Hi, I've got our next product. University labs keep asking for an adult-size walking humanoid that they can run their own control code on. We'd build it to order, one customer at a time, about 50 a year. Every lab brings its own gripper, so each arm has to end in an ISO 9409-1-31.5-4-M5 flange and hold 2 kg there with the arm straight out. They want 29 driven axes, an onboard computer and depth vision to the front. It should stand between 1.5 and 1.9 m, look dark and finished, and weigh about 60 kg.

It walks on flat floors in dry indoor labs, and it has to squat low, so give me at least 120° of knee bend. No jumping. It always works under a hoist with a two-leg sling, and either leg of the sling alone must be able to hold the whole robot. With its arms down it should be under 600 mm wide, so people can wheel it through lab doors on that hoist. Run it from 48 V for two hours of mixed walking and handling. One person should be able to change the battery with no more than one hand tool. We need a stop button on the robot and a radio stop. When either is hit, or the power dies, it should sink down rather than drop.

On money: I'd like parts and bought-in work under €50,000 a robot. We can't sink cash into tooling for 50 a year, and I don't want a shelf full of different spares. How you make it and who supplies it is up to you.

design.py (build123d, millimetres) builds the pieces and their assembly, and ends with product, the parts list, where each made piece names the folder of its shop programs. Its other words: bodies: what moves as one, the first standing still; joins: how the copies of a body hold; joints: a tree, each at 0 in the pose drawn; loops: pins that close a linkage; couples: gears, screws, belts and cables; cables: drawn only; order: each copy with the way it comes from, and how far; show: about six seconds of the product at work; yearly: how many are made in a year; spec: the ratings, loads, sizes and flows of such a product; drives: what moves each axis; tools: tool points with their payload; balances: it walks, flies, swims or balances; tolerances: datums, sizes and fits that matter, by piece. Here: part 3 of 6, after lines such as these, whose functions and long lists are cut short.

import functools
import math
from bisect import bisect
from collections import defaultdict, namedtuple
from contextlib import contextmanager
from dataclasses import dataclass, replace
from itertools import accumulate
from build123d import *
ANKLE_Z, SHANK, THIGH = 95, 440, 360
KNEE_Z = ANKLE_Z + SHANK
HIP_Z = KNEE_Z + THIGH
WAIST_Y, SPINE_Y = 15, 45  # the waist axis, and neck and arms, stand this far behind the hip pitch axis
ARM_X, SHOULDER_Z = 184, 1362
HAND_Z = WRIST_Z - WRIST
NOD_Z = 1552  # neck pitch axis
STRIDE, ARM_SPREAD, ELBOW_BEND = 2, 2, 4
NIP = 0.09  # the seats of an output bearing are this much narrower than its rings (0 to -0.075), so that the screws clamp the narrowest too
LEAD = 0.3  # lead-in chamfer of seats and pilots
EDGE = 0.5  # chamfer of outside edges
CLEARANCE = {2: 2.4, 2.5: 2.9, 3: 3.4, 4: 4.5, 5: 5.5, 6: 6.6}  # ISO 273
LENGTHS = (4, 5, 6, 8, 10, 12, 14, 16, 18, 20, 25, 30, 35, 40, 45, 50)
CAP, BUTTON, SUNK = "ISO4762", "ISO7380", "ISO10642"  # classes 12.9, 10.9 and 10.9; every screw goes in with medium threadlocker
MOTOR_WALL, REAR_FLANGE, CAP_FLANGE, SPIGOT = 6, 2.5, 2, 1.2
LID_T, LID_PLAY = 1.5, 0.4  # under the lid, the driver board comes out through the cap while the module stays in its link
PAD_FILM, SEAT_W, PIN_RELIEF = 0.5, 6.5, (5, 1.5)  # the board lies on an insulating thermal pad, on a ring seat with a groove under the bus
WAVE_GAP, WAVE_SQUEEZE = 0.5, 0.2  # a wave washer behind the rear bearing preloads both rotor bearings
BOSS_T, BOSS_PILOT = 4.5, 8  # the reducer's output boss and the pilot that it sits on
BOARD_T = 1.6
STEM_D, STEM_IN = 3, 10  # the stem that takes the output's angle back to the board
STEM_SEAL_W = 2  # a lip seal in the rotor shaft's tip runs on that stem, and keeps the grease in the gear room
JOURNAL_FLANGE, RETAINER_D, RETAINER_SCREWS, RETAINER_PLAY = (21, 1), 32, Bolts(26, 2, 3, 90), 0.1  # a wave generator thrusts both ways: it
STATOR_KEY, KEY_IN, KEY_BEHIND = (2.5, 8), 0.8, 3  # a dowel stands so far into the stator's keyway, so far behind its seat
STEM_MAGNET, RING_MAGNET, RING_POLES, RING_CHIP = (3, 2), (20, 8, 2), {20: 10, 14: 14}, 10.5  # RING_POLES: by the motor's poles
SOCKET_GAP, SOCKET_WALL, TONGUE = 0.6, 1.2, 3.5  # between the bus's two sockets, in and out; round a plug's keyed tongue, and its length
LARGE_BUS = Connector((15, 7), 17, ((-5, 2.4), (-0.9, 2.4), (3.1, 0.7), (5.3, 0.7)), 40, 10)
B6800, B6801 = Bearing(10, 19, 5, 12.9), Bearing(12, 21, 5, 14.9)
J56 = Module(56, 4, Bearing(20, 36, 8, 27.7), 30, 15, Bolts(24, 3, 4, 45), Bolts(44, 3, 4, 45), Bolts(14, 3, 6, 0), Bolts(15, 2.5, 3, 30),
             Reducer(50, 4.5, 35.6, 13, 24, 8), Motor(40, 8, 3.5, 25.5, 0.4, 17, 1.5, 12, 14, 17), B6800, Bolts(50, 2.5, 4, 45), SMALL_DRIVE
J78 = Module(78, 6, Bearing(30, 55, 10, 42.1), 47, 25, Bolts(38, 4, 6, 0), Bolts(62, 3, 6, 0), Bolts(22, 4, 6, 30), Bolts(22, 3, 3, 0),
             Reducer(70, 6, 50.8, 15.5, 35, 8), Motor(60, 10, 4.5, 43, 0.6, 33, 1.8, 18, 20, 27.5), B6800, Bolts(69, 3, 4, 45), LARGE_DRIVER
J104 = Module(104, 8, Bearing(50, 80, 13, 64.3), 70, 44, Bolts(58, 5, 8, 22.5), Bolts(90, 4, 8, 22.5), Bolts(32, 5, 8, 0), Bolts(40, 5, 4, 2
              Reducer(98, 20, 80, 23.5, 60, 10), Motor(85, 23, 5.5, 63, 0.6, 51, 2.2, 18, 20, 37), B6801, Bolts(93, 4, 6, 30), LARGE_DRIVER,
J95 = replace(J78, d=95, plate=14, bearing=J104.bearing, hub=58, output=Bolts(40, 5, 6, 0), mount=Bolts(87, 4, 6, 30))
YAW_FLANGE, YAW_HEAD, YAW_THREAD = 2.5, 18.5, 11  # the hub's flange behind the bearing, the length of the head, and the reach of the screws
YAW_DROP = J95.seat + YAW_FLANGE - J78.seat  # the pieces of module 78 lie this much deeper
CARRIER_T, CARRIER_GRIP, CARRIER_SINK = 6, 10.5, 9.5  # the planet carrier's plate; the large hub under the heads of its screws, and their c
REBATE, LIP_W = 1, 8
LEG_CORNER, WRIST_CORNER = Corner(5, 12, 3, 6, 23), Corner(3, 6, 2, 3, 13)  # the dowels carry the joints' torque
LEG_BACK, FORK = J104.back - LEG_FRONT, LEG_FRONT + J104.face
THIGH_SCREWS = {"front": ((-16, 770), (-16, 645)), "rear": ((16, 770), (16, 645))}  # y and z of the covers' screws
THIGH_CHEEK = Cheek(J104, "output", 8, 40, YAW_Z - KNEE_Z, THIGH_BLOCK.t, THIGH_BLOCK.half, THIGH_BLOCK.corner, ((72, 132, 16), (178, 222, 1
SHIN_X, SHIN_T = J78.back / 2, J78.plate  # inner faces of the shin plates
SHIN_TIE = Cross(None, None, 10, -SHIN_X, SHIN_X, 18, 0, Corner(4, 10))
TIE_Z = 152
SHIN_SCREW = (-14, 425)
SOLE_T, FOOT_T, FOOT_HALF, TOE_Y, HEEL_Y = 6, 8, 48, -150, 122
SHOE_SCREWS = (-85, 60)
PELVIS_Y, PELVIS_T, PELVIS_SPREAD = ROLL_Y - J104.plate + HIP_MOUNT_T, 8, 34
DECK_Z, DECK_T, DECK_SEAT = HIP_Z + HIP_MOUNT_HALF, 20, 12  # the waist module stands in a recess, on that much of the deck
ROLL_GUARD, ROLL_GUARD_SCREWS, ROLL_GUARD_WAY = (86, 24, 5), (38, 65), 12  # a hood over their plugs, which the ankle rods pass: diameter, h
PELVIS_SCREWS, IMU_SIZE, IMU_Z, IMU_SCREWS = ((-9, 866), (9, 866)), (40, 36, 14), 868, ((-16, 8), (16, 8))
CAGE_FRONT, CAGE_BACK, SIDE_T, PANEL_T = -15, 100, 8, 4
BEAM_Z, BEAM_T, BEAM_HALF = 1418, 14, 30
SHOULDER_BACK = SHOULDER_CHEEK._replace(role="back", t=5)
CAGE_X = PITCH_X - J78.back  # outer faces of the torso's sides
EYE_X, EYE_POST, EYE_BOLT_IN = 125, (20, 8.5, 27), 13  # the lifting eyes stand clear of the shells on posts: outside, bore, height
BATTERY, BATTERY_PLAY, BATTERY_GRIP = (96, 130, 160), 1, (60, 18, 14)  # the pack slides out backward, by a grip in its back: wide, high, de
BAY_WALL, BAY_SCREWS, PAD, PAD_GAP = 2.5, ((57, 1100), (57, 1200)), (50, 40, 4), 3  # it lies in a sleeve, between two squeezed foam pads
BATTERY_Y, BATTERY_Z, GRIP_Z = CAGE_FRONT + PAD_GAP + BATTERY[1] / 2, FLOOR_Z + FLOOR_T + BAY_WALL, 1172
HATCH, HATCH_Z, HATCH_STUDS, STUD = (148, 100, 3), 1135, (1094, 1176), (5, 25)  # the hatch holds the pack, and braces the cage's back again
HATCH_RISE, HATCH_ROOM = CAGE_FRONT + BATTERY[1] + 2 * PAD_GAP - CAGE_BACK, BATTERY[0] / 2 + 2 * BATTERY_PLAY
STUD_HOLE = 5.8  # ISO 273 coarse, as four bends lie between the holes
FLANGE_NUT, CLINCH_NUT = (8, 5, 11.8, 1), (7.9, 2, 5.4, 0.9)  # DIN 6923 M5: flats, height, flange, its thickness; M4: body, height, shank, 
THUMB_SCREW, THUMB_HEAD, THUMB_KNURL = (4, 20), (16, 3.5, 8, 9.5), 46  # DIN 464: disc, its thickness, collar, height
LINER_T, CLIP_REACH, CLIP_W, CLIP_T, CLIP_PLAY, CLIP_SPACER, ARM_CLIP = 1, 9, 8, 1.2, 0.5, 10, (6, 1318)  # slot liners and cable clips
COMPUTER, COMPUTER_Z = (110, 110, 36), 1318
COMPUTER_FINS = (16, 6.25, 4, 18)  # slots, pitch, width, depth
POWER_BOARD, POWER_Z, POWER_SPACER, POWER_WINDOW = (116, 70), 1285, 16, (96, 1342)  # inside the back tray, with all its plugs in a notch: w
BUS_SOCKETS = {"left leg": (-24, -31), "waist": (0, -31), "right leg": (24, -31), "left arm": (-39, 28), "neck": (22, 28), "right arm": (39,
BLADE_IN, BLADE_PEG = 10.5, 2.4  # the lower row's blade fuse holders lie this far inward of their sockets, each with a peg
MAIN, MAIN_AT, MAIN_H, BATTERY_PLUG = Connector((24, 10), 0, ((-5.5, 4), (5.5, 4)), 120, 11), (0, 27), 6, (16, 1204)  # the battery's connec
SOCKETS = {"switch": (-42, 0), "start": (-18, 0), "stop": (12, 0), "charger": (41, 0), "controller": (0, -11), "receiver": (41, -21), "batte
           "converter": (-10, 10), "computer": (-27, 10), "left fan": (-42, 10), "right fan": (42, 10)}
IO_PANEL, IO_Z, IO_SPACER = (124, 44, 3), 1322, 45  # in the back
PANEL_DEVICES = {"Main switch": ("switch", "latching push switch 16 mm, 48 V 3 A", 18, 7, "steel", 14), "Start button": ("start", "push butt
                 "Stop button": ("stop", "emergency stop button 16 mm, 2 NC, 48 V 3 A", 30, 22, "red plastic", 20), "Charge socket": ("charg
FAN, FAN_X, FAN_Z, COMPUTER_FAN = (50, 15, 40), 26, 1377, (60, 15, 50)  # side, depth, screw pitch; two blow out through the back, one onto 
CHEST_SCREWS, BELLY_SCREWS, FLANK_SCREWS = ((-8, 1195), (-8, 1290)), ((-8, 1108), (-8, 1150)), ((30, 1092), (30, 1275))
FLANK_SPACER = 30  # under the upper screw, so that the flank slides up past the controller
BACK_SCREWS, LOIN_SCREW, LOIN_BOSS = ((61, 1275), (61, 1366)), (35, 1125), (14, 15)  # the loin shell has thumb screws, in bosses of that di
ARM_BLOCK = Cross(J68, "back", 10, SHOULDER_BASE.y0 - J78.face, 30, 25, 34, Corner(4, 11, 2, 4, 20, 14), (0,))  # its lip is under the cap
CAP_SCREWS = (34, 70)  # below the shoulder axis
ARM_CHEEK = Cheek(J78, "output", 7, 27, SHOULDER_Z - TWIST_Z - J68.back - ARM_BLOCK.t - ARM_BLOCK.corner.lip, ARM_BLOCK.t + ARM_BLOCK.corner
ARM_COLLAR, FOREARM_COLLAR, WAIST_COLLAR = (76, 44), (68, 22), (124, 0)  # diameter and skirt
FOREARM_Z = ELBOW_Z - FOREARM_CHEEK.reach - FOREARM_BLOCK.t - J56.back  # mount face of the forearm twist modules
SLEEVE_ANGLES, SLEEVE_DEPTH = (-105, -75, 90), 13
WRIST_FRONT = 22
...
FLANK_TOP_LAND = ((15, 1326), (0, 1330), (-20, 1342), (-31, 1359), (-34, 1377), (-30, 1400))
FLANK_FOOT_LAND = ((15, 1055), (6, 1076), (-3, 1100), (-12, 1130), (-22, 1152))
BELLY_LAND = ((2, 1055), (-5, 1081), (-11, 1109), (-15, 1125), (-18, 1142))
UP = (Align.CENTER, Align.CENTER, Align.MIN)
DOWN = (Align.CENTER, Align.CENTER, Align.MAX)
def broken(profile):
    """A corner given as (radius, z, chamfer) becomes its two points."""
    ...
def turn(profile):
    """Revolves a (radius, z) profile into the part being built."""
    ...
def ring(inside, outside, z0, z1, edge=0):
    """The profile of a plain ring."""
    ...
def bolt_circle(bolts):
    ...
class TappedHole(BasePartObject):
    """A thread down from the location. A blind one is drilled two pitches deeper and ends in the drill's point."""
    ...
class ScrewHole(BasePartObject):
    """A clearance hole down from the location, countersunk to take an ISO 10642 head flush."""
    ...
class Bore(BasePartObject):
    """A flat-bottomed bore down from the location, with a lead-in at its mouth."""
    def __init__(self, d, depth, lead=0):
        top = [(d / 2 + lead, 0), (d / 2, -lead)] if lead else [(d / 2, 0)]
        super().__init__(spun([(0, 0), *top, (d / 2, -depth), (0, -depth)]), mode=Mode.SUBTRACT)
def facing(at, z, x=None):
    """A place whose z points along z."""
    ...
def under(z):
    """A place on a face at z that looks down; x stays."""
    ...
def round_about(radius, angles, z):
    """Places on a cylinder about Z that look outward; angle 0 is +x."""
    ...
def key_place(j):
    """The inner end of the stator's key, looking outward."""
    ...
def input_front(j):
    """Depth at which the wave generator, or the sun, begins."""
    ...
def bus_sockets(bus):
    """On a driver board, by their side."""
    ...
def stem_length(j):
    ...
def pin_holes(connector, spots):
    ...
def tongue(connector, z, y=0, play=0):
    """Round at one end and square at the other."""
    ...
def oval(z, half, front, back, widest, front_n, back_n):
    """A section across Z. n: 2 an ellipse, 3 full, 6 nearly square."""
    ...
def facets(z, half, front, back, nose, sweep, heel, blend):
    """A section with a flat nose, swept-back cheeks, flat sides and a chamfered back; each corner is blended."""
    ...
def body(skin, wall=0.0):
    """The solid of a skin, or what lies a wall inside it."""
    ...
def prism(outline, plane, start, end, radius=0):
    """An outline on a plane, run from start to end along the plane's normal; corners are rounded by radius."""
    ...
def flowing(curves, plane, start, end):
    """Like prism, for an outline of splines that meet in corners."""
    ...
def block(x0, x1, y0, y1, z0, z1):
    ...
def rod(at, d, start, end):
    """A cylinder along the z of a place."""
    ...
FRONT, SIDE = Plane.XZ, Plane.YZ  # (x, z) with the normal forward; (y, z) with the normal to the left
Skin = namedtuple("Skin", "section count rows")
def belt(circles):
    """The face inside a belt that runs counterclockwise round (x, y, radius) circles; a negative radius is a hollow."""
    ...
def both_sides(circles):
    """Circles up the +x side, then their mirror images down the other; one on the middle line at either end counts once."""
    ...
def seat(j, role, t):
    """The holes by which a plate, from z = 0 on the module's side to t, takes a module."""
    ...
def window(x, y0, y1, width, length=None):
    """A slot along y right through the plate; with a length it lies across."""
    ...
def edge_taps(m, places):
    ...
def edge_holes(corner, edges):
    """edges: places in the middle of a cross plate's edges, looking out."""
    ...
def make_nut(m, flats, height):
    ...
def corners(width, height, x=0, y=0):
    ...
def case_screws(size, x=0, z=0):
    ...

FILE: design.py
def make_battery_hatch():
    """A bent hat section. Its feet stand on z = 0; y runs up from its middle."""
    (wide, high, t), room = HATCH, HATCH_ROOM
    half = [(room, HATCH_RISE), (room, 0), (wide / 2, 0), (wide / 2, t), (room + t, t), (room + t, HATCH_RISE + t)]
    with BuildPart() as hatch:
        with BuildSketch(Plane.XZ) as section:
            Polygon(*half, *[(-x, z) for x, z in half[::-1]], align=None)
            for bends, radius in (((half[0], half[4]), t), ((half[1], half[5]), 2 * t)):
                fillet([v for v in section.vertices() if any(math.dist((abs(v.X), v.Y), bend) < 0.01 for bend in bends)], radius)
        extrude(amount=high / 2, both=True)
        with Locations(*[(x, z - HATCH_Z) for x, z in hatch_studs()]):
            Hole(STUD_HOLE / 2)
        with Locations(*[(x, z - HATCH_Z) for x, z in both_ways([LOIN_SCREW])]):
            Hole(CLINCH_NUT[2] / 2)
    return hatch.part


def hatch_studs():
    return both_ways([(CAGE_X - SIDE_T / 2, z) for z in HATCH_STUDS])


def make_io_panel():
    with BuildPart() as panel:
        with BuildSketch():
            RectangleRounded(*IO_PANEL[:2], 4)
            with Locations(*case_screws(IO_PANEL)):
                Circle(CLEARANCE[3] / 2, mode=Mode.SUBTRACT)
            with Locations(*[(SOCKETS[socket][0], 0) for socket, *_ in PANEL_DEVICES.values()]):
                Circle(16.2 / 2, mode=Mode.SUBTRACT)  # 16 mm panel devices
        extrude(amount=IO_PANEL[2])
    return panel.part


def make_wrist_block():
    """Joins the mounts of the two wrist modules at a right angle."""
    c, side = WRIST_MOUNT, WRIST_FRONT + REBATE
    with BuildPart() as part:
        extrude(belt([(-16, 1 - side, 1), (side - 6, 1 - side, 1), (side - 1, 6 - side, 1), (side - 1, 16, 1), (-7, 7, 10)]), c.cross)
        edge_holes(c.corner, [facing((side, 0, c.cross / 2), (1, 0, 0)), facing((0, -side, c.cross / 2), (0, -1, 0))])
    return part.part


def make_hand_flange():
    """Its tool face is on top."""
    t, front, half = WRIST_CHEEK.cross, WRIST_FRONT + J56.face + REBATE, WRIST_CHEEK.half
    with BuildPart() as flange:
        extrude(belt(both_sides([(half - 1, 1 - front, 1), (0, 0, 20)])), t)
        with Locations((0, 0, t)):
            Bore(TOOL_RECESS, t)
            with bolt_circle(TOOL_FLANGE):
                TappedHole(TOOL_FLANGE.m, t, through=True)
            with Locations((0, TOOL_FLANGE.pcd / 2, 0)):
                Bore(TOOL_DOWEL, t)
        edge_holes(WRIST_CORNER, [facing((0, -front, t / 2), (0, -1, 0))])
    return flange.part


def make_head_cheek():
    top = HEAD_Z - NOD_Z
    with BuildPart() as cheek:
        extrude(belt(both_sides([(HEAD_SPREAD + 6, 2 - top, 2), (0, 0, 18)])), HEAD_CHEEK_T)
        seat(J56, "output", HEAD_CHEEK_T)
        edge_taps(4, [facing((side * HEAD_SPREAD, -top, HEAD_CHEEK_T / 2), (0, -1, 0)) for side in (-1, 1)])
    return cheek.part


def head_cheek_screws():
    return [(WRIST_FRONT + J56.face + HEAD_CHEEK_T / 2, SPINE_Y + side * HEAD_SPREAD) for side in (-1, 1)]


def make_head_plate():
    front, ears = CAMERA_Y + 4, (HELMET_SCREWS["front"][0], HELMET_SCREWS["rear"][1])
    with BuildPart() as plate:
        extrude(belt(both_sides([(30, front + 8, 8), (HEAD_HALF - 6, ears[0] - 7, 6), (HEAD_HALF - 6, ears[1] + 7, 6), (20, HEAD_BACK - 10, 10)])), HEAD_T)
        with Locations(*[(x, y, HEAD_T) for x, y in head_cheek_screws()]):
            ScrewHole(4, HEAD_T, sunk=True)
        with Locations(*[(side * CAMERA_SCREWS, CAMERA_Y + CAMERA[2] / 2, HEAD_T) for side in (-1, 1)]):
            ScrewHole(3, HEAD_T)
        with Locations(*[(side * VISOR_SCREWS[0], VISOR_SCREWS[1], HEAD_T) for side in (-1, 1)]):
            TappedHole(COVER_M, HEAD_T, through=True)
        window(-10, 18, 52, 54)
        edge_taps(COVER_M, [facing((side * HEAD_HALF, y, HEAD_T / 2), (side, 0, 0)) for side in (-1, 1) for y in (*HELMET_SCREWS["front"], *HELMET_SCREWS["rear"])])
    return plate.part


# ---- Bought units
def make_unit(size, holes, fins=0):
    """A boxed unit that stands on z = 0, with M4 threads in its base."""
    with BuildPart() as unit:
        with BuildSketch():
            RectangleRounded(*size[:2], 3)
        extrude(amount=size[2])
        if fins:
            with Locations((0, 0, size[2])), GridLocations(size[0] / (fins + 2), 0, fins, 1):
                Box(4, size[1], 7, align=DOWN, mode=Mode.SUBTRACT)
        with Locations(*[Pos(x, y, 0) * under(0) for x, y in holes]):
            Bore(4, 8)
    return unit.part


def make_computer():
    slots, pitch, width, deep = COMPUTER_FINS
    with BuildPart() as computer:
        add(make_unit(COMPUTER, case_screws(COMPUTER)))
        with Locations((0, 0, COMPUTER[2])):
            with GridLocations(pitch, 0, slots, 1):
                Box(width, COMPUTER[1], deep, align=DOWN, mode=Mode.SUBTRACT)
            with Locations(*corners(COMPUTER_FAN[2], COMPUTER_FAN[2])):
                Cylinder(3.5, deep, align=DOWN)
                Bore(3, 8)
    return computer.part


def battery_socket():
    """On the pack's back, in its own coordinates."""
    return facing((BATTERY_PLUG[0], BATTERY[1] / 2, BATTERY_PLUG[1] - BATTERY_Z), (0, 1, 0))


def make_battery():
    (wide, deep, high), (grip_wide, grip_high, grip_deep) = BATTERY, BATTERY_GRIP
    with BuildPart() as pack:
        with BuildSketch(Plane.XZ), Locations((0, high / 2)):
            RectangleRounded(wide, high, 4)
        extrude(amount=deep / 2, both=True)
        with Locations((0, deep / 2 - grip_deep, GRIP_Z - BATTERY_Z - grip_high / 2)):
            for depth, height in ((grip_deep, grip_high), (grip_deep - 2, 1.5 * grip_high)):  # the fingers hook up behind a lip
                Box(grip_wide, depth, height, align=(Align.CENTER, Align.MIN, Align.MIN), mode=Mode.SUBTRACT)
        extrude(battery_socket() * tongue(MAIN, 0), -TONGUE - 0.3, mode=Mode.SUBTRACT)
    return pack.part


def make_battery_pad():
    with BuildPart() as pad:
        Box(*PAD, align=UP)
    return pad.part


def make_stud(m, length):
    """A long set screw, put in with stud locker, so that it stays when its nut comes off."""
    with BuildPart() as stud:
        turn(ring(0, m, -length, 0, 0.6))
        with BuildSketch():
            RegularPolygon(m / 4, 6, major_radius=False)
        extrude(amount=-0.6 * m, mode=Mode.SUBTRACT)
    return stud.part


def make_flange_nut():
    flats, height, flange, t = FLANGE_NUT
    with BuildPart() as nut:
        add(make_nut(STUD[0], flats, height))
        turn([(STUD[0] / 2, 0), (flange / 2, 0), (flange / 2, t), (STUD[0] / 2, 2 * t)])
    return nut.part


def make_clinch_nut():
    (d, height, shank, length), bore = CLINCH_NUT, THUMB_SCREW[0] / 2
    with BuildPart() as nut:
        turn([(bore, -length), (shank / 2, -length), (shank / 2, 0), (d / 2, 0), (d / 2, height), (bore, height)])
    return nut.part


def make_thumb_screw():
    (m, length), (disc, t, collar, height) = THUMB_SCREW, THUMB_HEAD
    with BuildPart() as screw:
        turn([(0, height), (disc / 2, height, LEAD), (disc / 2, height - t, LEAD), (collar / 2, height - t), (collar / 2, 0), (m / 2, 0), (m / 2, -length, EDGE), (0, -length)])
        with Locations((0, 0, height - t / 2)), PolarLocations(disc / 2, THUMB_KNURL):
            Box(0.6, 0.6, t, rotation=(0, 0, 45), mode=Mode.SUBTRACT)
    return screw.part


def make_liner(width, length, t):
    """Rubber strip, as it lies in a slot along x."""
    with BuildPart() as liner:
        with BuildSketch():
            SlotOverall(length, width)
            SlotOverall(length - 2 * LINER_T, width - 2 * LINER_T, mode=Mode.SUBTRACT)
        extrude(amount=t)
    return liner.part


def clip_eye(d):
    return CLIP_REACH, 0, (d + CLIP_PLAY) / 2 + CLIP_T


def make_clip(d):
    """A P-clip on z = 0, with its screw on the axis; the cable runs along y."""
    with BuildPart() as clip:
        with Locations(((CLIP_REACH - CLIP_W / 2) / 2, 0, 0)):
            Box(CLIP_REACH + CLIP_W / 2, CLIP_W, 2 * CLIP_T, align=UP)
        with Locations(Location(clip_eye(d), (90, 0, 0))):
            Cylinder((d + CLIP_PLAY) / 2 + CLIP_T - 0.1, CLIP_W)
            Cylinder((d + CLIP_PLAY) / 2, CLIP_W, mode=Mode.SUBTRACT)
        Hole(CLEARANCE[COVER_M] / 2)
    return clip.part


def make_imu():
    with BuildPart() as imu:
        Box(*IMU_SIZE[:2], 3, align=UP)
        Box(24, IMU_SIZE[1], IMU_SIZE[2], align=UP)
        with Locations(*[(x, y, 3) for x, y in IMU_SCREWS]):
            ScrewHole(3, 3)
    return imu.part


def make_fan(side, deep, pitch):
    with BuildPart() as fan:
        with BuildSketch():
            RectangleRounded(side, side, 3)
            Circle(side / 2 - 1.5, mode=Mode.SUBTRACT)
            Circle(side / 4)
            with PolarLocations(0.36 * side, 7):
                Rectangle(0.28 * side, 2, rotation=25)
            with Locations(*corners(pitch, pitch)):
                Circle(CLEARANCE[3] / 2, mode=Mode.SUBTRACT)
        extrude(amount=deep)
    return fan.part


def make_camera():
    """Stands on z = 0 with its face on y = 0."""
    wide, high, deep = CAMERA
    with BuildPart() as camera:
        with BuildSketch(Plane.XZ), Locations((0, high / 2)):
            RectangleRounded(wide, high, 12)
        extrude(amount=-deep)
        for x, d in LENSES:
            with Locations(facing((x, 0, high / 2), (0, -1, 0))):
                Bore(d - 2, 2, 1)
        with Locations(*[Pos(side * CAMERA_SCREWS, deep / 2, 0) * under(0) for side in (-1, 1)]):
            Bore(3, 6)
    return camera.part


def make_eye_bolt():
    """M8, with the eye of DIN 580 and a long shank."""
    length = EYE_POST[2] + EYE_BOLT_IN
    with BuildPart() as bolt:
        turn([(0, 6), (2.5, 6), (10, 2.7), (10, 0), (4, 0), (4, -length, 0.7), (0, -length)])
        with Locations(Location((0, 0, 18), (90, 0, 0))):
            Torus(14, 4)
    return bolt.part


def eye_post_profile():
    d, bore, height = EYE_POST
    return ring(bore, d, 0, height, EDGE)


def make_eye_post():
    with BuildPart() as post:
        turn(eye_post_profile())
    return post.part


def make_panel_device(head, rise, deep):
    """A 16 mm button or socket, with its collar on z = 0."""
    with BuildPart() as device:
        crown = [(head / 2, rise, 5), (head / 2, rise - 14, 1), (6.5, rise - 14), (6.5, 5)] if head > 20 else [(head / 2, rise, EDGE), (head / 2, min(rise - 1, 5))]
        turn([(0, rise), *crown, (10, min(rise - 1, 5), EDGE), (10, 0), (8, 0), (8, -deep), (0, -deep)])
    return device.part


def make_standoff(length):
    """M3, with a thread at the top and a stud below z = 0."""
    with BuildPart() as standoff:
        with BuildSketch():
            RegularPolygon(2.75, 6, major_radius=False)
        extrude(amount=length)
        Cylinder(1.5, PANEL_T, align=DOWN)
        with Locations((0, 0, length)):
            Bore(3, min(length - 1, 7))
    return standoff.part

def make_power_board():
    with BuildPart() as board:
        with BuildSketch():
            RectangleRounded(*POWER_BOARD, 3)
            with Locations(*case_screws(POWER_BOARD)):
                Circle(1.6, mode=Mode.SUBTRACT)
            with Locations(*[(x, y + BLADE_IN) for x, y in BUS_SOCKETS.values() if y < 0]):
                Circle(BLADE_PEG / 2, mode=Mode.SUBTRACT)
        extrude(amount=BOARD_T)
        pin_holes(LARGE_BUS, BUS_SOCKETS.values())
        pin_holes(MAIN, [MAIN_AT])
    return board.part


# ---- Covers: printed, sanded and painted
TORSO, HELMET, SHOE = Skin(oval, 30, TORSO_ROWS), Skin(oval, 26, HEAD_ROWS), Skin(oval, 10, SHOE_ROWS)
THIGH_SKIN, SHIN_SKIN, CAP_SKIN = Skin(facets, 8, THIGH_ROWS), Skin(facets, 10, SHIN_ROWS), Skin(facets, 7, CAP_ROWS)
SLEEVE, CUFF, PELVIS = Skin(oval, 5, SLEEVE_ROWS), Skin(oval, 6, CUFF_ROWS), Skin(oval, 8, PELVIS_ROWS)
FAR = 300


def sideways(x, spots, sides=(-1, 1)):
    """Screw places at (y, z) on the faces x from the middle, looking outward."""
    return [facing((side * x, y, z), (side, 0, 0)) for side in sides for y, z in spots]


def lengthways(y, spots, look):
    return [facing((x, y, z), (0, look, 0)) for x, z in spots]


def oblong(width, height, u=0, v=0):
    return [(u + a * width / 2, v + b * height / 2) for a, b in ((-1, -1), (1, -1), (1, 1), (-1, 1))]


def both_ways(spots):
    return [(side * x, z) for side in (-1, 1) for x, z in spots]


def flank_screws(side):
    return [facing((side * (CAGE_X + spacer), y, z), (side, 0, 0)) for spacer, (y, z) in zip((0, FLANK_SPACER), FLANK_SCREWS)]


# Where each cover's screws meet the frame
FIXINGS = {
    "Thigh cover front": sideways(FORK + THIGH_CHEEK.t, THIGH_SCREWS["front"]),
    "Thigh cover rear": sideways(FORK + THIGH_CHEEK.t, THIGH_SCREWS["rear"]),
    "Shin cover": sideways(SHIN_X + SHIN_T, [SHIN_SCREW]) + lengthways(-SHIN_TIE.half, [(0, TIE_Z)], -1),
    "Shoe": sideways(FOOT_HALF, [(y, SOLE_T + FOOT_T / 2) for y in SHOE_SCREWS]),
    "Shoulder cap": lengthways(ARM_BLOCK.y0 - ARM_CHEEK.t, [(0, SHOULDER_Z - down) for down in CAP_SCREWS], -1),
    "Forearm cover": round_about(FOREARM_COLLAR[0] / 2, SLEEVE_ANGLES, FOREARM_Z + SLEEVE_DEPTH),
    "Cuff": lengthways(-WRIST_FRONT - J56.face - WRIST_CHEEK.t, [(0, HAND_Z - CUFF_SCREW[1])], -1),
    "Pelvis cover": lengthways(PELVIS_Y, PELVIS_SCREWS, -1),
    "Hip roll guard": [Pos(x, y, 0) for x, y in corners(*ROLL_GUARD_SCREWS)],
    "Chest plate": sideways(CAGE_X, CHEST_SCREWS),
    "Belly plate": sideways(CAGE_X, BELLY_SCREWS),
    "Left flank": flank_screws(1),
    "Right flank": flank_screws(-1),
    "Battery bay": [Pos(x, z, 0) for x, z in both_ways(BAY_SCREWS)],
    "Back shell": lengthways(CAGE_BACK + PANEL_T, both_ways(BACK_SCREWS), 1),
    "Loin shell": lengthways(CAGE_BACK + HATCH_RISE + HATCH[2], both_ways([LOIN_SCREW]), 1),
    "Helmet front": sideways(HEAD_HALF, [(y, HEAD_Z + HEAD_T / 2) for y in HELMET_SCREWS["front"]]),
    "Helmet rear": sideways(HEAD_HALF, [(y, HEAD_Z + HEAD_T / 2) for y in HELMET_SCREWS["rear"]]),
    "Visor": [Pos(side * VISOR_SCREWS[0], VISOR_SCREWS[1], 0) * under(HEAD_Z) for side in (-1, 1)],
    "Neck collar": [Pos(side * COLLAR_EAR, SPINE_Y, BEAM_Z + BEAM_T) for side in (-1, 1)],
}


def shell(skin, zone, wall=WALL, depth=0.0, pads=()):
    """Starts a cover: the part of a skin, or of what lies depth inside it, that is in the zone; pads stay solid."""
    add(body(skin, depth) & zone)
    add(body(skin, depth + wall).cut(*pads) if pads else body(skin, depth + wall), mode=Mode.SUBTRACT)


def inside(skin, solids, depth=1.0):
    """Adds bosses or webs, as far as they lie inside the skin."""
    add([piece for solid in solids for piece in (solid & body(skin, depth)).solids()])


def bosses(skin, places, depth=1.0):
    inside(skin, [rod(at, COVER_BOSS, 0, 90) for at in places], depth)
    screw_holes(places, 90)


def screw_holes(places, reach):
    add([rod(at, COVER_SINK, COVER_SEAT, reach) for at in places], mode=Mode.SUBTRACT)
    add([rod(at, CLEARANCE[COVER_M], -1, COVER_SEAT + 1) for at in places], mode=Mode.SUBTRACT)


def sink(skin, solids, depth):
    """Sinks grooves or panels into the outside, down to that depth under the skin."""
    for solid in solids:
        add(solid - body(skin, depth), mode=Mode.SUBTRACT)


def beside(line, y, start=-FAR, end=FAR):
    """All that lies between a (y, z) line and the plane at y."""
    return flowing([list(line[:-1]), [line[-1]], [(y, line[-1][1])], [(y, line[0][1])]], SIDE, start, end)


def stripe(line, width, plane, start, end):
    """A band beside a curved line."""
    return flowing([list(line[:-1]), [line[-1]], [(u + width, v) for u, v in line[:0:-1]], [(line[0][0] + width, line[0][1])]], plane, start, end)


def creases(line):
    """A groove on each side of a cover's front, along an (x, z) line."""
    return [stripe([(side * x, z) for x, z in line], side * CREASE_W, FRONT, 0, FAR) for side in (-1, 1)]


def make_thigh_cover(half):
    y0, y1 = (-FAR, THIGH_SEAM - SEAM) if half == "front" else (THIGH_SEAM + SEAM, FAR)
    with BuildPart() as cover:
        shell(THIGH_SKIN, prism(THIGH_OUTLINE, SIDE, -FAR, FAR, 6) & block(-FAR, FAR, y0, y1, 0, HIP_Z))
        if half == "rear":
            x, floor, z0, z1 = CRANK_RECESS  # the upper ankle crank dips in here when the robot kneels
            recesses = [(x, FAR), (-FAR, -x)]
            inside(THIGH_SKIN, [block(x0 - WALL, x1 + WALL, floor - WALL, FAR, z0 - WALL, z1 + WALL) for x0, x1 in recesses])
            add([block(x0, x1, floor, FAR, z0, z1) for x0, x1 in recesses], mode=Mode.SUBTRACT)
            wide, top = KNEE_SCOOP
            add(prism(oblong(wide, 2 * (top - KNEE_Z), 0, KNEE_Z), FRONT, -FAR, -30, 30), mode=Mode.SUBTRACT)  # the calf folds in here
        else:
            sink(THIGH_SKIN, [block(-FAR, FAR, -FAR, -25, THIGH_CREASE, THIGH_CREASE + CREASE_W)], CREASE_DEPTH)
            sink(THIGH_SKIN, [prism([(side * x, z) for x, z in THIGH_SCOOP], FRONT, 0, FAR, 3) for side in (-1, 1)], CREASE_DEPTH)
        bosses(THIGH_SKIN, FIXINGS[f"Thigh cover {half}"])
    return cover.part


def make_shin_cover():
    with BuildPart() as cover:
        shell(SHIN_SKIN, prism(SHIN_OUTLINE, SIDE, -FAR, FAR, 4))
        sink(SHIN_SKIN, creases(SHIN_CREASE), CREASE_DEPTH)
        bosses(SHIN_SKIN, FIXINGS["Shin cover"])
    return cover.part


def make_shoe():
    (front, _), (half, rise) = SHOE_MOUTH
    with BuildPart() as shoe:
        shell(SHOE, prism(SHOE_OUTLINE, SIDE, -FAR, FAR, 3))
        add(prism([(-half, front), (half, front), (half, 100), (-half, 100)], Plane.XY, rise, ANKLE_Z, 24), mode=Mode.SUBTRACT)
        spread, toe = SHOE_TONGUE
        sink(SHOE, [block(side * spread - CREASE_W / 2, side * spread + CREASE_W / 2, toe, 0, 30, ANKLE_Z) for side in (-1, 1)], CREASE_DEPTH)
        inside(SHOE, [block(x, x + 20, y - 6, y + 6, SOLE_T + 0.5, SOLE_T + FOOT_T + 2) for y in SHOE_SCREWS for x in (-FOOT_HALF - 20, FOOT_HALF)])
        screw_holes(FIXINGS["Shoe"], 30)
        seat_x = FOOT_HALF + COVER_SEAT
        add([block(x, x + 20, y - COVER_SINK / 2, y + COVER_SINK / 2, 0, SOLE_T + FOOT_T / 2) for y in SHOE_SCREWS for x in (-seat_x - 20, seat_x)], mode=Mode.SUBTRACT)  # the counterbores are open toward the sole
    return shoe.part


def make_shoulder_cap(side):
    half, top = CAP_BAND
    with BuildPart() as cap:
        shell(CAP_SKIN, prism(CAP_OUTLINE, FRONT, -FAR, FAR, 5))
        add(prism([(-half, top), (half, top), (half + 4, top + 60), (-half - 4, top + 60)], SIDE, -FAR, FAR, 3), mode=Mode.SUBTRACT)  # the shoulder's bracket passes as the arm rises
        add(block(-FAR, 0, -half - 3, half + 3, 0, top + 10), mode=Mode.SUBTRACT)
        add(prism(oblong(200, 200, CAP_NOTCH[0] - 100, CAP_NOTCH[1] + 100), FRONT, -FAR, 0, 12), mode=Mode.SUBTRACT)  # for plug and cable
        sink(CAP_SKIN, [stripe(line, CREASE_W, FRONT, 20, FAR) for line in CAP_CREASES], CREASE_DEPTH)
        bosses(CAP_SKIN, FIXINGS["Shoulder cap"])
        if side < 0:
            mirror(about=Plane.YZ, mode=Mode.REPLACE)
    return cap.part


def make_shoulder_hood():
    """Lies on the roll module and the edges of its cheeks, in the module's frame."""
    start, end = HOOD_SWEEP
    r = J78.d / 2 + 0.1
    with BuildPart() as hood:
        with BuildSketch(Plane.XZ.rotated((0, 0, start))):
            with BuildLine():
                Polyline(*broken([(r, J78.plate), (r + HOOD_T, J78.plate, 1), (r + HOOD_T, -J78.back - SHOULDER_BACK.t, 1), (r, -J78.back - SHOULDER_BACK.t)]), close=True)
            make_face()
        revolve(axis=Axis.Z, revolution_arc=end - start)
    return hood.part


def make_forearm_cover():
    angles, low, high = SLEEVE_FLUTES
    with BuildPart() as cover:
        shell(SLEEVE, prism(SLEEVE_OUTLINE, SIDE, -FAR, FAR, 3), THIN_WALL)
        sink(SLEEVE, [Rot(0, 0, side * angle) * block(-CREASE_W / 2, CREASE_W / 2, -FAR, 0, low, high) for side in (-1, 1) for angle in angles], CREASE_DEPTH)
        bosses(SLEEVE, FIXINGS["Forearm cover"])
    return cover.part


def make_cuff():
    with BuildPart() as cuff:
        shell(CUFF, block(-FAR, FAR, -FAR, FAR, *CUFF_Z), THIN_WALL)
        add(rod(facing((0, 0, HAND_Z), (0, 1, 0)), 2 * CUFF_NOTCH, 0, FAR), mode=Mode.SUBTRACT)  # for the plug
        sink(CUFF, [block(-FAR, FAR, -FAR, FAR, CUFF_Z[1] - CUFF_RIM[0], CUFF_Z[1] + 1)], CUFF_RIM[1])
        face = WRIST_FRONT + J56.face + WRIST_CHEEK.t
        inside(CUFF, [block(-WRIST_CHEEK.half, WRIST_CHEEK.half, -FAR, -face, CUFF_Z[0] + 2, CUFF_Z[1] - 2)])  # a pad on the whole cheek
        screw_holes(FIXINGS["Cuff"], 20)
    return cuff.part


def make_pelvis_cover():
    with BuildPart() as cover:
        add(body(PELVIS) & block(-FAR, FAR, -FAR, PELVIS_Y - 16, 0, DECK_Z - 3))
        add(body(PELVIS, WALL), mode=Mode.SUBTRACT)
        add([rod(at, COVER_BOSS, 0, 16.5) for at in FIXINGS["Pelvis cover"]])
        inside(PELVIS, [rod(at, COVER_BOSS, 16.2, 120) for at in FIXINGS["Pelvis cover"]])
        screw_holes(FIXINGS["Pelvis cover"], 120)
    return cover.part


def make_roll_guard():
    """On its back the robot lies on these hoods, which stand on the hip tie and keep clear of the plugs"""
    (d, height, wall), outlet = ROLL_GUARD, J104.cap - PELVIS_T + LARGE_BUS.hood / 2
    with BuildPart() as hood:
        Cylinder(d / 2, height, align=UP)
        fillet(hood.edges().sort_by(Axis.Z)[-1], wall + 1)
        with BuildSketch() as room:
            Circle(d / 2 - wall)
            with Locations(*FIXINGS["Hip roll guard"]):
                Circle(COVER_BOSS / 2, mode=Mode.SUBTRACT)
            fillet([v for v in room.vertices() if abs(v.Y) > 1 and math.hypot(v.X, v.Y) > d / 2 - wall - 0.01], 2)
        extrude(amount=height - wall, mode=Mode.SUBTRACT)
        screw_holes(FIXINGS["Hip roll guard"], height)
        with BuildSketch(Plane.YZ), Locations((LARGE_BUS.row, 0)):
            SlotCenterToCenter(2 * outlet, ROLL_GUARD_WAY, rotation=90)
        extrude(amount=d, both=True, mode=Mode.SUBTRACT)
    return hood.part


def under_collar():
    return prism([(COLLAR_LINE[0][0], TORSO_BOTTOM), *COLLAR_LINE, (COLLAR_LINE[-1][0], TORSO_BOTTOM)], SIDE, -FAR, FAR)


def breast_zone(gap):
    """Seen from the front: breastplate, yoke and the trims round the armholes, less a gap."""
    edge, trim = [(x - gap, z) for x, z in BREAST_EDGE], [(x + gap, z) for x, z in TRIM_EDGE]
    edge[-1] = (BREAST_EDGE[-1][0], BREAST_EDGE[-1][1] + 3 * gap)
    right = [edge[:-1], [edge[-1], *trim], [(TRIM_EDGE[-1][0] + 4 + gap, TRIM_TIP + gap)], [(FAR, TRIM_TIP + gap)], [(FAR, NOD_Z + 50)]]
    points = [point for curve in right for point in curve]
    starts = [0, *accumulate(len(curve) for curve in right)]
    left = [[(-x, z) for x, z in points[a + 1:b + 1][::-1]] for a, b in zip(starts[-3::-1], starts[-2::-1])]
    return flowing([*right, *left, [(-points[0][0], points[0][1])]], FRONT, -FAR, FAR)


def torso_openings():
    """Armholes, and the holes of the lifting eyes."""
    radius, z = ARMHOLE
    for side in (-1, 1):
        add(rod(facing((0, SPINE_Y, z), (side, 0, 0)), 2 * radius, CAGE_X + 30, FAR), mode=Mode.SUBTRACT)
        add(rod(Pos(side * EYE_X, SPINE_Y, 0), EYE_POST[0] + 2, BEAM_Z + BEAM_T, NOD_Z), mode=Mode.SUBTRACT)


def webs(name, spots):
    """Two webs that reach back over the torso's sides, where their screws are out of sight."""
    (y, z0), (_, z1) = spots
    inside(TORSO, [block(x, x + COVER_SEAT, -FAR, y + 7, z0 - 8, z1 + 8) for x in (-CAGE_X - COVER_SEAT, CAGE_X)])
    add([rod(at, CLEARANCE[COVER_M], -1, COVER_SEAT + 0.5) for at in FIXINGS[name]], mode=Mode.SUBTRACT)


def patch_plane(side):
    x, y, z = PATCH_NORMAL
    normal = Vector(side * x, y, z).normalized()
    return Plane((side * PATCH_AT[0], *PATCH_AT[1:]), Vector(0, 0, 1).cross(normal), normal)


def patch_prism(side, grow, start):
    return prism([(side * u * (1 + grow / 22), v * (1 + grow / 22)) for u, v in PATCH], patch_plane(side), start, 40, 5 + grow)


def make_chest_plate():
    with BuildPart() as chest:
        shell(TORSO, breast_zone(SEAM) & under_collar() & block(-FAR, FAR, -FAR, SPINE_Y - SEAM, BELLY_Z + SEAM / 2, NOD_Z + 50), pads=[patch_prism(side, THIN_WALL, -PATCH_SINK - THIN_WALL) for side in (-1, 1)])
        torso_openings()
        add([beside(TRIM_LAND, -FAR, side * BREAST_EDGE[-1][0], side * FAR) for side in (-1, 1)], mode=Mode.SUBTRACT)
        add(block(-FAR, FAR, TRIM_END, FAR, TRIM_TIP, ARMHOLE[1]), mode=Mode.SUBTRACT)
        add([patch_prism(side, 0, -PATCH_SINK) for side in (-1, 1)], mode=Mode.SUBTRACT)
        seam = BREAST_EDGE[-1][0] - 8
        sink(TORSO, [block(x, x + 1.5, -FAR, FAR, BREAST_EDGE[-1][1] - 20, NOD_Z) for x in (-seam - 1.5, seam)], CREASE_DEPTH)
        sink(TORSO, [*creases(BREAST_CREASE), *creases(COLLARBONE), prism([*BIB, *[(-x, z) for x, z in BIB[::-1]]], FRONT, 0, FAR, 5)], CREASE_DEPTH)
        webs("Chest plate", CHEST_SCREWS)
    return chest.part


def make_patch(side):
    with BuildPart() as patch:
        add(patch_prism(side, -SEAM, -PATCH_SINK) & body(TORSO, 0.8))
    return patch.part


def make_belly_plate():
    half, top = BELLY_SLOT
    with BuildPart() as belly:
        shell(TORSO, breast_zone(SEAM) & block(-FAR, FAR, -FAR, SPINE_Y - SEAM, TORSO_BOTTOM, BELLY_Z - SEAM / 2))
        add(beside(BELLY_LAND, FAR), mode=Mode.SUBTRACT)
        slot, rim = (prism([(-w - 2, TORSO_BOTTOM - 10), (w + 2, TORSO_BOTTOM - 10), (w, z), (-w, z)], FRONT, 0, FAR, 4) for w, z in ((half, top), (half + BELLY_RIM, top + 2 * BELLY_RIM)))
        add(slot, mode=Mode.SUBTRACT)  # the cooling air comes in here, and round the waist
        sink(TORSO, [rim, *creases(BREAST_CREASE)], CREASE_DEPTH)
        sink(TORSO, [prism([(side * x, z) for x, z in BELLY_CORNER], FRONT, -FAR, FAR, 2) for side in (-1, 1)], 1.2)
        webs("Belly plate", BELLY_SCREWS)
    return belly.part


def make_flank(side):
    with BuildPart() as flank:
        shell(TORSO, block(0, FAR - 1, -FAR + 1, SPINE_Y - SEAM, TORSO_BOTTOM, BEAM_Z) - (breast_zone(-SEAM) - prism(FLANK_FOOT, SIDE, CAGE_X, FAR)), WALL + 0.5, FLANK_SET)
        torso_openings()
        add([beside(FLANK_TOP_LAND, FAR), beside(FLANK_FOOT_LAND, -FAR)], mode=Mode.SUBTRACT)
        sink(TORSO, [stripe(line, 5, SIDE, 0, FAR) for line in FLANK_RIBS], FLANK_SET + 1.2)
        bosses(TORSO, FIXINGS["Left flank"], FLANK_SET + 2)
        if side < 0:
            mirror(about=Plane.YZ, mode=Mode.REPLACE)
    return flank.part


def door_zone(grow):
    half, belt_z, top = DOOR[0] / 2 + grow, BELLY_Z + grow, DOOR[1] + grow
    side = [(FAR, TORSO_BOTTOM - 30), (FAR, belt_z), (half, belt_z), (half, top)]
    return prism(side + [(-x, z) for x, z in side[::-1]], FRONT, -FAR, 0, 8)


def make_back_shell():
    count, pitch, wide, slot = VENTS
    duct = [prism(oblong(2 * FAN_X + FAN[0] + grow, FAN[0] + grow, 0, FAN_Z), FRONT, -FAR, -CAGE_BACK - PANEL_T - FAN[1] - 0.5, 4) for grow in (DUCT_WALL, -DUCT_WALL)]
    with BuildPart() as back:
        shell(TORSO, under_collar() & (block(-FAR, FAR, SPINE_Y + SEAM, FAR, BELLY_Z - 10, NOD_Z + 50) - door_zone(SEAM)))
        torso_openings()
        inside(TORSO, [duct[0] - duct[1]])
        for z, width, height in [(IO_Z, IO_PANEL[0] - 14, IO_PANEL[1] - 4), *[(FAN_Z + pitch * (k - (count - 1) / 2), wide, slot) for k in range(count)]]:
            add(prism(oblong(width, height, 0, z), FRONT, -FAR, -CAGE_BACK, min(height / 2 - 0.2, 8)), mode=Mode.SUBTRACT)
        bosses(TORSO, FIXINGS["Back shell"])
    return back.part


def make_loin_shell():
    """The battery's door. Two ribs seat it on the hatch"""
    (d, length), low, high = LOIN_BOSS, *HATCH_STUDS
    with BuildPart() as loin:
        shell(TORSO, block(-FAR, FAR, SPINE_Y + SEAM, FAR, TORSO_BOTTOM, BEAM_Z) & door_zone(-SEAM))
        inside(TORSO, [block(x - WALL / 2, x + WALL / 2, y, FAR, low, high) for x, y, _ in (at.position for at in FIXINGS["Loin shell"])])
        with Locations(*FIXINGS["Loin shell"]):
            Cylinder(d / 2, length, align=UP)
            Cylinder(CLEARANCE[THUMB_SCREW[0]] / 2, length, align=UP, mode=Mode.SUBTRACT)
    return loin.part


def make_neck_collar():
    foot, r = BEAM_Z + BEAM_T, COLLAR_D / 2
    with BuildPart() as collar:
        with Locations((0, SPINE_Y, foot)):
            Cylinder(r, COLLAR_TOP - foot, align=UP)
        with BuildSketch(Plane.XY.offset(foot)), Locations((0, SPINE_Y)):
            SlotCenterToCenter(2 * COLLAR_EAR, COVER_BOSS)
        extrude(amount=COVER_SEAT)
        with Locations((0, SPINE_Y, foot)):
            Hole(r - THIN_WALL)
        with Locations(*FIXINGS["Neck collar"]):
            Hole(CLEARANCE[COVER_M] / 2)
    return collar.part


def visor_zone(grow):
    middle = (VISOR_EDGE[0][1] + VISOR_EDGE[-1][1]) / 2
    half = [Vector(x + grow * x / 60, z + grow * (z - middle) / 90) for x, z in VISOR_EDGE]
    rim = Edge.make_spline(half + [Vector(-p.X, p.Y) for p in half[-2:0:-1]], periodic=True)
    return Solid.extrude(FRONT.offset(-HELMET_SEAM + 10) * Face(Wire([rim])), (0, -FAR, 0))


def over_jaw():
    return prism([*HELMET_LINE, (HELMET_LINE[-1][0], 1750), (HELMET_LINE[0][0], 1750)], SIDE, -FAR, FAR)


def eye_slot(grow):
    z = HEAD_Z + HEAD_T + CAMERA[1] / 2
    sections = []
    for (wide, high), y in zip(EYE_SLOT, (CAMERA_Y - 0.3 * bool(grow) + 0.3, CAMERA_Y - 20)):
        sections.append(Plane((0, y, z), (1, 0, 0), (0, -1, 0)) * Face.make_rect(wide + grow, high + grow).outer_wire().fillet_2d(13, Face.make_rect(wide + grow, high + grow).vertices()))
    return Solid.make_loft(sections, ruled=True)


def camera_room():
    wide, high = EYE_SLOT[0]
    z = HEAD_Z + HEAD_T + CAMERA[1] / 2
    return prism(oblong(wide - 1, high - 1, 0, z), FRONT, 0, -CAMERA_Y + 0.2, 12.5)


def make_visor():
    with BuildPart() as visor:
        shell(HELMET, visor_zone(0))
        add(beside(VISOR_LAND, FAR), mode=Mode.SUBTRACT)
        length, heights = VISOR_LIPS
        sink(HELMET, [block(-length / 2, length / 2, -FAR, 0, z, z + CREASE_W) for z in heights], CREASE_DEPTH)
        inside(HELMET, [eye_slot(4) & visor_zone(-0.5), block(-VISOR_SCREWS[0] - 6, VISOR_SCREWS[0] + 6, -FAR, CAMERA_Y + 3, HEAD_Z - COVER_SEAT, HEAD_Z)])
        add(prism([(-VISOR_SCREWS[0] - 6, CAMERA_Y), (VISOR_SCREWS[0] + 6, CAMERA_Y), (VISOR_SCREWS[0] + 6, VISOR_SCREWS[1] + 6), (-VISOR_SCREWS[0] - 6, VISOR_SCREWS[1] + 6)], Plane.XY, HEAD_Z - COVER_SEAT, HEAD_Z))
        rib, edge = [(-90, HEAD_Z - VISOR_RIB), (VISOR_SCREWS[1] + 5, HEAD_Z - COVER_SEAT - 1), (VISOR_SCREWS[1] + 5, HEAD_Z - 1), (-90, HEAD_Z - 1)], VISOR_SCREWS[0] + 5.8
        inside(HELMET, [prism(rib, SIDE, x, x + WALL) for x in (-edge, edge - WALL)], 1.5)
        add([eye_slot(0), camera_room()], mode=Mode.SUBTRACT)
        add([rod(at, CLEARANCE[COVER_M], -1, COVER_SEAT + 1) for at in FIXINGS["Visor"]], mode=Mode.SUBTRACT)
    return visor.part


def make_helmet(half):
    y0, y1 = (-FAR, HELMET_SEAM - SEAM / 2) if half == "front" else (HELMET_SEAM + SEAM / 2, FAR)
    with BuildPart() as helmet:
        shell(HELMET, over_jaw() & block(-FAR, FAR, y0, y1, 0, 1740))
        if half == "front":
            add(visor_zone(SEAM + 0.2), mode=Mode.SUBTRACT)
            add(beside(VISOR_LAND, -FAR), mode=Mode.SUBTRACT)
            sink(HELMET, [prism(TEMPLE, SIDE, *ends, 5) for ends in ((-FAR, -40), (40, FAR))], 1.2)
        spreads, low = CROWN_CREASES
        sink(HELMET, [block(side * x - CREASE_W / 2, side * x + CREASE_W / 2, CROWN_START, FAR, low, 1740) for side in (-1, 1) for x in spreads], CREASE_DEPTH)
        bosses(HELMET, FIXINGS[f"Helmet {half}"], 1.8)
    return helmet.part


# ---- The parts list, filled in the order in which the robot goes together
SETTLE = Pos(0, 0, (THIGH + SHANK) * (math.cos(math.radians(STRIDE)) - 1))
PLACES, BODIES, POSE = defaultdict(list), defaultdict(list), defaultdict(lambda: SETTLE)
JOINS, JOINTS, LOOPS, COUPLES, DRIVES, CABLES, ORDER, SCREWS, DOWELS, PORTS = [], [], [], [], [], [], [], {}, {}, {}
BENCH, POWER_SOCKETS = [ORDER], []
Port = namedtuple("Port", "j ratio at hub_at case output core core_at motor gears hub sockets cap housing")  # core: the module whose motor and reducer it has
X, Y, Z = Vector(1, 0, 0), Vector(0, 1, 0), Vector(0, 0, 1)
# The way that a module's two cables leave their plugs: degrees from its y toward its x. The last module of a chain has an end plug, with the bus's terminator
OUTLETS = {"hip roll": (-90, 90), "hip pitch": (145, 65), "hip yaw": (-85, 70), "knee": (-100, -45), "upper ankle": (130, 0), "lower ankle": (125, None),
           "shoulder pitch": (60, -65), "shoulder roll": (15, 115), "arm twist": (-160, -85), "elbow": (-115, 80), "forearm twist": (95, 160), "wrist pitch": (80, -110), "wrist roll": (0, None),
           "waist": (5, None), "neck yaw": (-150, 125), "neck pitch": (70, None)}
BUS_OUTLETS = {"left leg": -110, "waist": 135, "right leg": 110}  # on the power board: these go round the battery's bay, the others straight up
SCREW_NAMES = {CAP: "Cap screw", BUTTON: "Button screw", SUNK: "Countersunk screw"}


def spot(at, point=(0, 0, 0)):
    return (at * Pos(*point)).position


def way(at, direction=Z):
    return spot(at, direction) - spot(at)


def frame(point, z, tail):
    """A place whose z points along z and whose -y along the tail."""
    return Plane(point, z.cross(tail), z).location


def turned(point, axis, angle):
    return Pos(point) * Location((0, 0, 0), axis, angle) * Pos(-point)


def numbers(vector):
    return [round(v, 4) + 0.0 for v in vector]


def copy(piece, at, body):
    PLACES[piece].append(POSE[body] * at)
    BODIES[body].append(name := f"{piece}-{len(PLACES[piece])}")
    return name


def latest(piece):
    return f"{piece}-{len(PLACES[piece])}"


def step(names, body, direction, travel):
    """A list for a direction is a path of several moves."""
    if not any("put" in done for done in BENCH[-1]):
        BENCH[-1].append({"put": names})
    elif isinstance(direction, list):
        BENCH[-1].append({"put": names, "path": [numbers(way(POSE[body], move)) for move in direction]})
    else:
        BENCH[-1].append({"put": names, "from": numbers(way(POSE[body], direction)), "travel": travel})


def put(piece, at, body, direction=Z, travel=60):
    step([name := copy(piece, at, body)], body, direction, travel)
    return name


@contextmanager
def group(name, body, direction, travel=120):
    """What is built aside, and then goes on as one."""
    BENCH.append([])
    yield
    ORDER.append({"group": name, "steps": BENCH.pop()})
    step(["@" + name], body, direction, travel)


def screws(kind, m, reach, places, body):
    """The longest stock screws within reach, driven against their places' z: one step for each direction."""
    length = max(size for size in LENGTHS if size <= reach + 1e-6)
    SCREWS[piece := f"{SCREW_NAMES[kind]} M{m}x{length}"] = (kind, m, length)
    sets = defaultdict(list)
    for at in places:
        sets[tuple(numbers(way(at)))].append(copy(piece, at, body))
    for direction, names in sets.items():
        step(names, body, Vector(direction), length + 2)


def dowels(d, reach, places, body, holder, slotted=False):
    """The longest stock dowels, or slotted spring pins, within reach, pressed down to their places."""
    length = max(size for size in LENGTHS if size <= reach)
    DOWELS[piece := f"{'Spring pin' if slotted else 'Dowel'} {d}x{length}"] = (d, length, slotted)
    step(names := [copy(piece, at, body) for at in places], body, way(places[0]), length + 8)
    JOINS.extend([name, holder, "press"] for name in names)

def on_circle(at, bolts):
    return [at * Rot(0, 0, bolts.start + 360 * k / bolts.n) * Pos(bolts.pcd / 2, 0, 0) for k in range(bolts.n)]


def hinge(name, parent, child, at, axis, span=None, kind="hinge", **more):
    JOINTS.append({"name": name, "type": kind, "on": parent, "moves": child, "at": numbers(spot(POSE[child], at)), "axis": numbers(way(POSE[child], axis)), **({"range": span} if span else {}), **more})


def bearing(piece, at, outer_body, inner_body, direction):
    rings = [copy(f"{piece} outer ring", at, outer_body), copy(f"{piece} inner ring", at, inner_body)]
    step(rings, outer_body, direction, 50)
    return rings


def guard_place(at):
    """The housing is turned so that the threads for its guard look forward."""
    return at * Rot(0, 0, 180 if way(at, X).Y > 0.9 else 0)


def build_motor(name, j, at, shell_at, case):
    """Stator and rotor in their housing, shut by rear plate and cap. Under a wave generator the front bearing is clamped in the housing first, and the shaft is pressed into it
    against a sleeve; the other bearings go onto the shaft, and slide into their seats. The stator follows on a guide sleeve, as its plug reaches over the rotor."""
    size, rotor, front, rear = j.d, f"{name} rotor", way(at), -way(at)
    journal, rings = "6801" if j.journal is B6801 else "6800", []
    housing = put(f"Motor housing {size}", shell_at, case)
    dowels(*STATOR_KEY, [shell_at * key_place(j)], case, housing)
    if j is not J104:
        rings.append(bearing("Bearing F6800", at * Pos(0, 0, -j.wall), case, rotor, front)[1])
        put("Bearing retainer", floor := shell_at * Pos(0, 0, -j.ring_back), case, front, 15)
        screws(SUNK, RETAINER_SCREWS.m, MOTOR_WALL, on_circle(floor, RETAINER_SCREWS), case)
    with group(rotor, case, rear, 70):
        shaft = put(f"Rotor shaft {size}", at, rotor)
        rings.append(put(f"Stem seal {j.stem_seal}", at * Pos(0, 0, -input_front(j) - STEM_SEAL_W), rotor, front, 10))
        magnets = put(f"Rotor {size}", at, rotor, rear)
        if j is J104:
            rings.append(bearing(f"Bearing {journal}", at * Pos(0, 0, -j.wall), case, rotor, front)[1])
        rings.append(bearing(f"Bearing {journal}", at * Pos(0, 0, -j.journal_back), case, rotor, rear)[1])
    step([stator := copy(f"Stator {size}", at, case), copy(f"Motor plug {size}", at, case)], case, rear, 60)
    with group(f"{name} rear plate", case, rear, 30):
        put(f"Rear plate {size}", at, case)
        put(f"Wave washer {journal}", at * Pos(0, 0, -j.journal_back - WAVE_GAP), case, front, 15)
    track = put(f"Encoder ring magnet {RING_POLES[j.motor.poles]}", at * Pos(0, 0, -j.track - RING_MAGNET[2]), rotor, rear, 20)
    cap = put(f"Cap {size}", at, case, rear)
    screws(SUNK, j.cap_closing.m, CAP_FLANGE + REAR_FLANGE + 2 * j.cap_closing.m, on_circle(at * under(-j.back), j.cap_closing), case)
    JOINS.extend([[stator, housing, "glue"], [magnets, shaft, "glue"], [track, shaft, "glue"], *[[pressed, shaft, "press"] for pressed in rings]])
    return housing, [stator, magnets], shaft, cap


def fit_output(j, cup, hub, at, hub_at, output):
    """The reducer's output and the encoder's stem go onto the back of a hub."""
    rear = -way(at)
    dowels(j.pins.m, j.pin_length, on_circle(hub_at * under(j.pin_length / 2 - j.seat), j.pins), output, hub, slotted=True)
    cup = put(cup, hub_at, output, rear)
    if j is J104:
        screws(CAP, j.boss.m, CARRIER_GRIP + CARRIER_T, on_circle(hub_at * Pos(0, 0, CARRIER_GRIP - j.seat), j.boss), output)
    else:
        screws(CAP, j.boss.m, BOSS_T + j.boss.m + 1.6, on_circle(hub_at * under(-j.seat - BOSS_T), j.boss), output)
    stem = put(f"Encoder stem {j.d}", at * under(STEM_IN - j.seat - 2), output, rear)
    JOINS.extend([[stem, hub, "glue"], [put("Encoder magnet", at * under(STEM_IN - j.seat - 2 - stem_length(j)), output, rear, 10), stem, "glue"]])
    return cup


def build_gear(name, j, gear, cup, at, hub_at, case, output):
    front = way(at)
    with group(f"{name} gear", case, front, 90):
        housing = put(f"Gear housing {j.d}", guard_place(at), case)
        outer, _ = bearing(f"Crossed roller bearing {j.bearing.bore}", at * Pos(0, 0, -j.seat - NIP / 2), case, output, front)
        hub = put(f"Output hub {j.d}", hub_at, output, front)
        cup = fit_output(j, cup, hub, at, hub_at, output)
        put(gear, at, case, -front, 80)
    screws(SUNK, j.closing.m, j.ring_back + 6, on_circle(at, j.closing), case)
    JOINS.append([outer, housing, "glue"])
    return hub, cup


def build_yaw_gear(name, j, gear, cup, at, hub_at, case, output):
    """The head is screwed on first; hub and bearing then go in over its screws."""
    front, drop, floor = way(at), Pos(0, 0, -YAW_DROP), j.seat + YAW_FLANGE + 0.5
    put(gear, at * drop, case, front, 20)
    housing = put(f"Gear housing {j.d}", at, case, front, 30)
    screws(SUNK, J78.mount.m, YAW_DROP + J78.ring_back - floor + 7, on_circle(at * Pos(0, 0, -floor), J78.mount), case)
    with group(f"{name} hub", case, front, 90):
        hub = put(f"Output hub {j.d}", hub_at, output)
        outer, _ = bearing(f"Crossed roller bearing {j.bearing.bore}", at * Pos(0, 0, -j.seat - NIP / 2), case, output, front)
        hub_ring = put("Hub ring", hub_at, output, front, 30)
        cup = fit_output(J78, cup, hub, at * drop, hub_at * drop, output)
    JOINS.extend([[outer, housing, "glue"], [hub_ring, hub, "glue"]])
    return hub, cup


def socket_place(j, at, side):
    return at * under(-j.board - BOARD_T) * Pos(*bus_sockets(j.driver.bus)[side], 0)


def build_driver(name, j, at, case):
    """The board plugs onto the motor as it goes in."""
    rear, m, top = -way(at), j.driver.screws.m, j.board + BOARD_T + j.spacer
    put(f"Board pad {j.driver.d}", at * Pos(0, 0, -j.board), case, rear, 20)
    with group(f"{name} driver", case, rear, 40):
        board = put(f"Driver board {j.driver.d}", at * under(-j.board), case)
        sockets = {side: put(f"Bus socket {j.d}", socket_place(j, at, side), case, rear, 15) for side in (-1, 1)}
        motor_socket = put(f"Motor socket {j.driver.d}", at * Pos(0, -j.driver.motor.row, -j.board), case, -rear, 15)
    step([copy(f"Spacer M{m}x{j.spacer}", place, case) for place in on_circle(at * under(-j.board - BOARD_T), j.driver.screws)], case, rear, 20)
    put(f"Lid {j.driver.d}", at * under(-top), case, rear, 20)
    screws(CAP if m == 2 else BUTTON, m, LID_T + j.spacer + BOARD_T + PAD_FILM + 2.6 * m, on_circle(at * under(-top - LID_T), j.driver.screws), case)
    JOINS.extend([socket, board, "solder"] for socket in (*sockets.values(), motor_socket))
    return sockets


def module(name, j, ratio, at, case, output, tail=None, capped=False):
    """One joint module, shut by screws of its own: its housing on the body case, its hub on the body output, clocked to that link's tail. One that is held by its back gets its cap's large screws later."""
    core, core_at = (J78, at * Pos(0, 0, -YAW_DROP)) if j is J95 else (j, at)
    hub_at = frame(spot(at), way(at), tail) if tail else at
    POSE[f"{name} rotor"] = POSE[case]
    gear, cup, generator = (f"Reducer {core.d}-{ratio} {part}" for part in (("ring gear", "carrier", "sun") if j is J104 else ("circular spline", "flexspline", "wave generator")))
    housing, motor, shaft, cap = build_motor(name, core, core_at, guard_place(core_at), case)
    JOINS.append([generator := put(generator, core_at, f"{name} rotor", way(at)), shaft, "glue"])
    hub, cup = (build_yaw_gear if j is J95 else build_gear)(name, j, gear, cup, at, hub_at, case, output)
    sockets = build_driver(name, core, core_at, case)
    if capped:
        screws(BUTTON, j.rear.m, CAP_FLANGE + REAR_FLANGE + 2.35 * j.rear.m, on_circle(core_at * under(-core.back), j.rear), case)
    PORTS[name] = Port(j, ratio, at, hub_at, case, output, core, core_at, motor, [generator, cup], hub, sockets, cap, housing)
    return PORTS[name]


def back_screws(port, plate, kind=SUNK):
    """Through a plate of that thickness, the cap and the rear plate."""
    j = port.j
    screws(kind, j.rear.m, plate + CAP_FLANGE + REAR_FLANGE + 2.35 * j.rear.m, on_circle(port.at * under(-j.back - plate), j.rear), port.case)
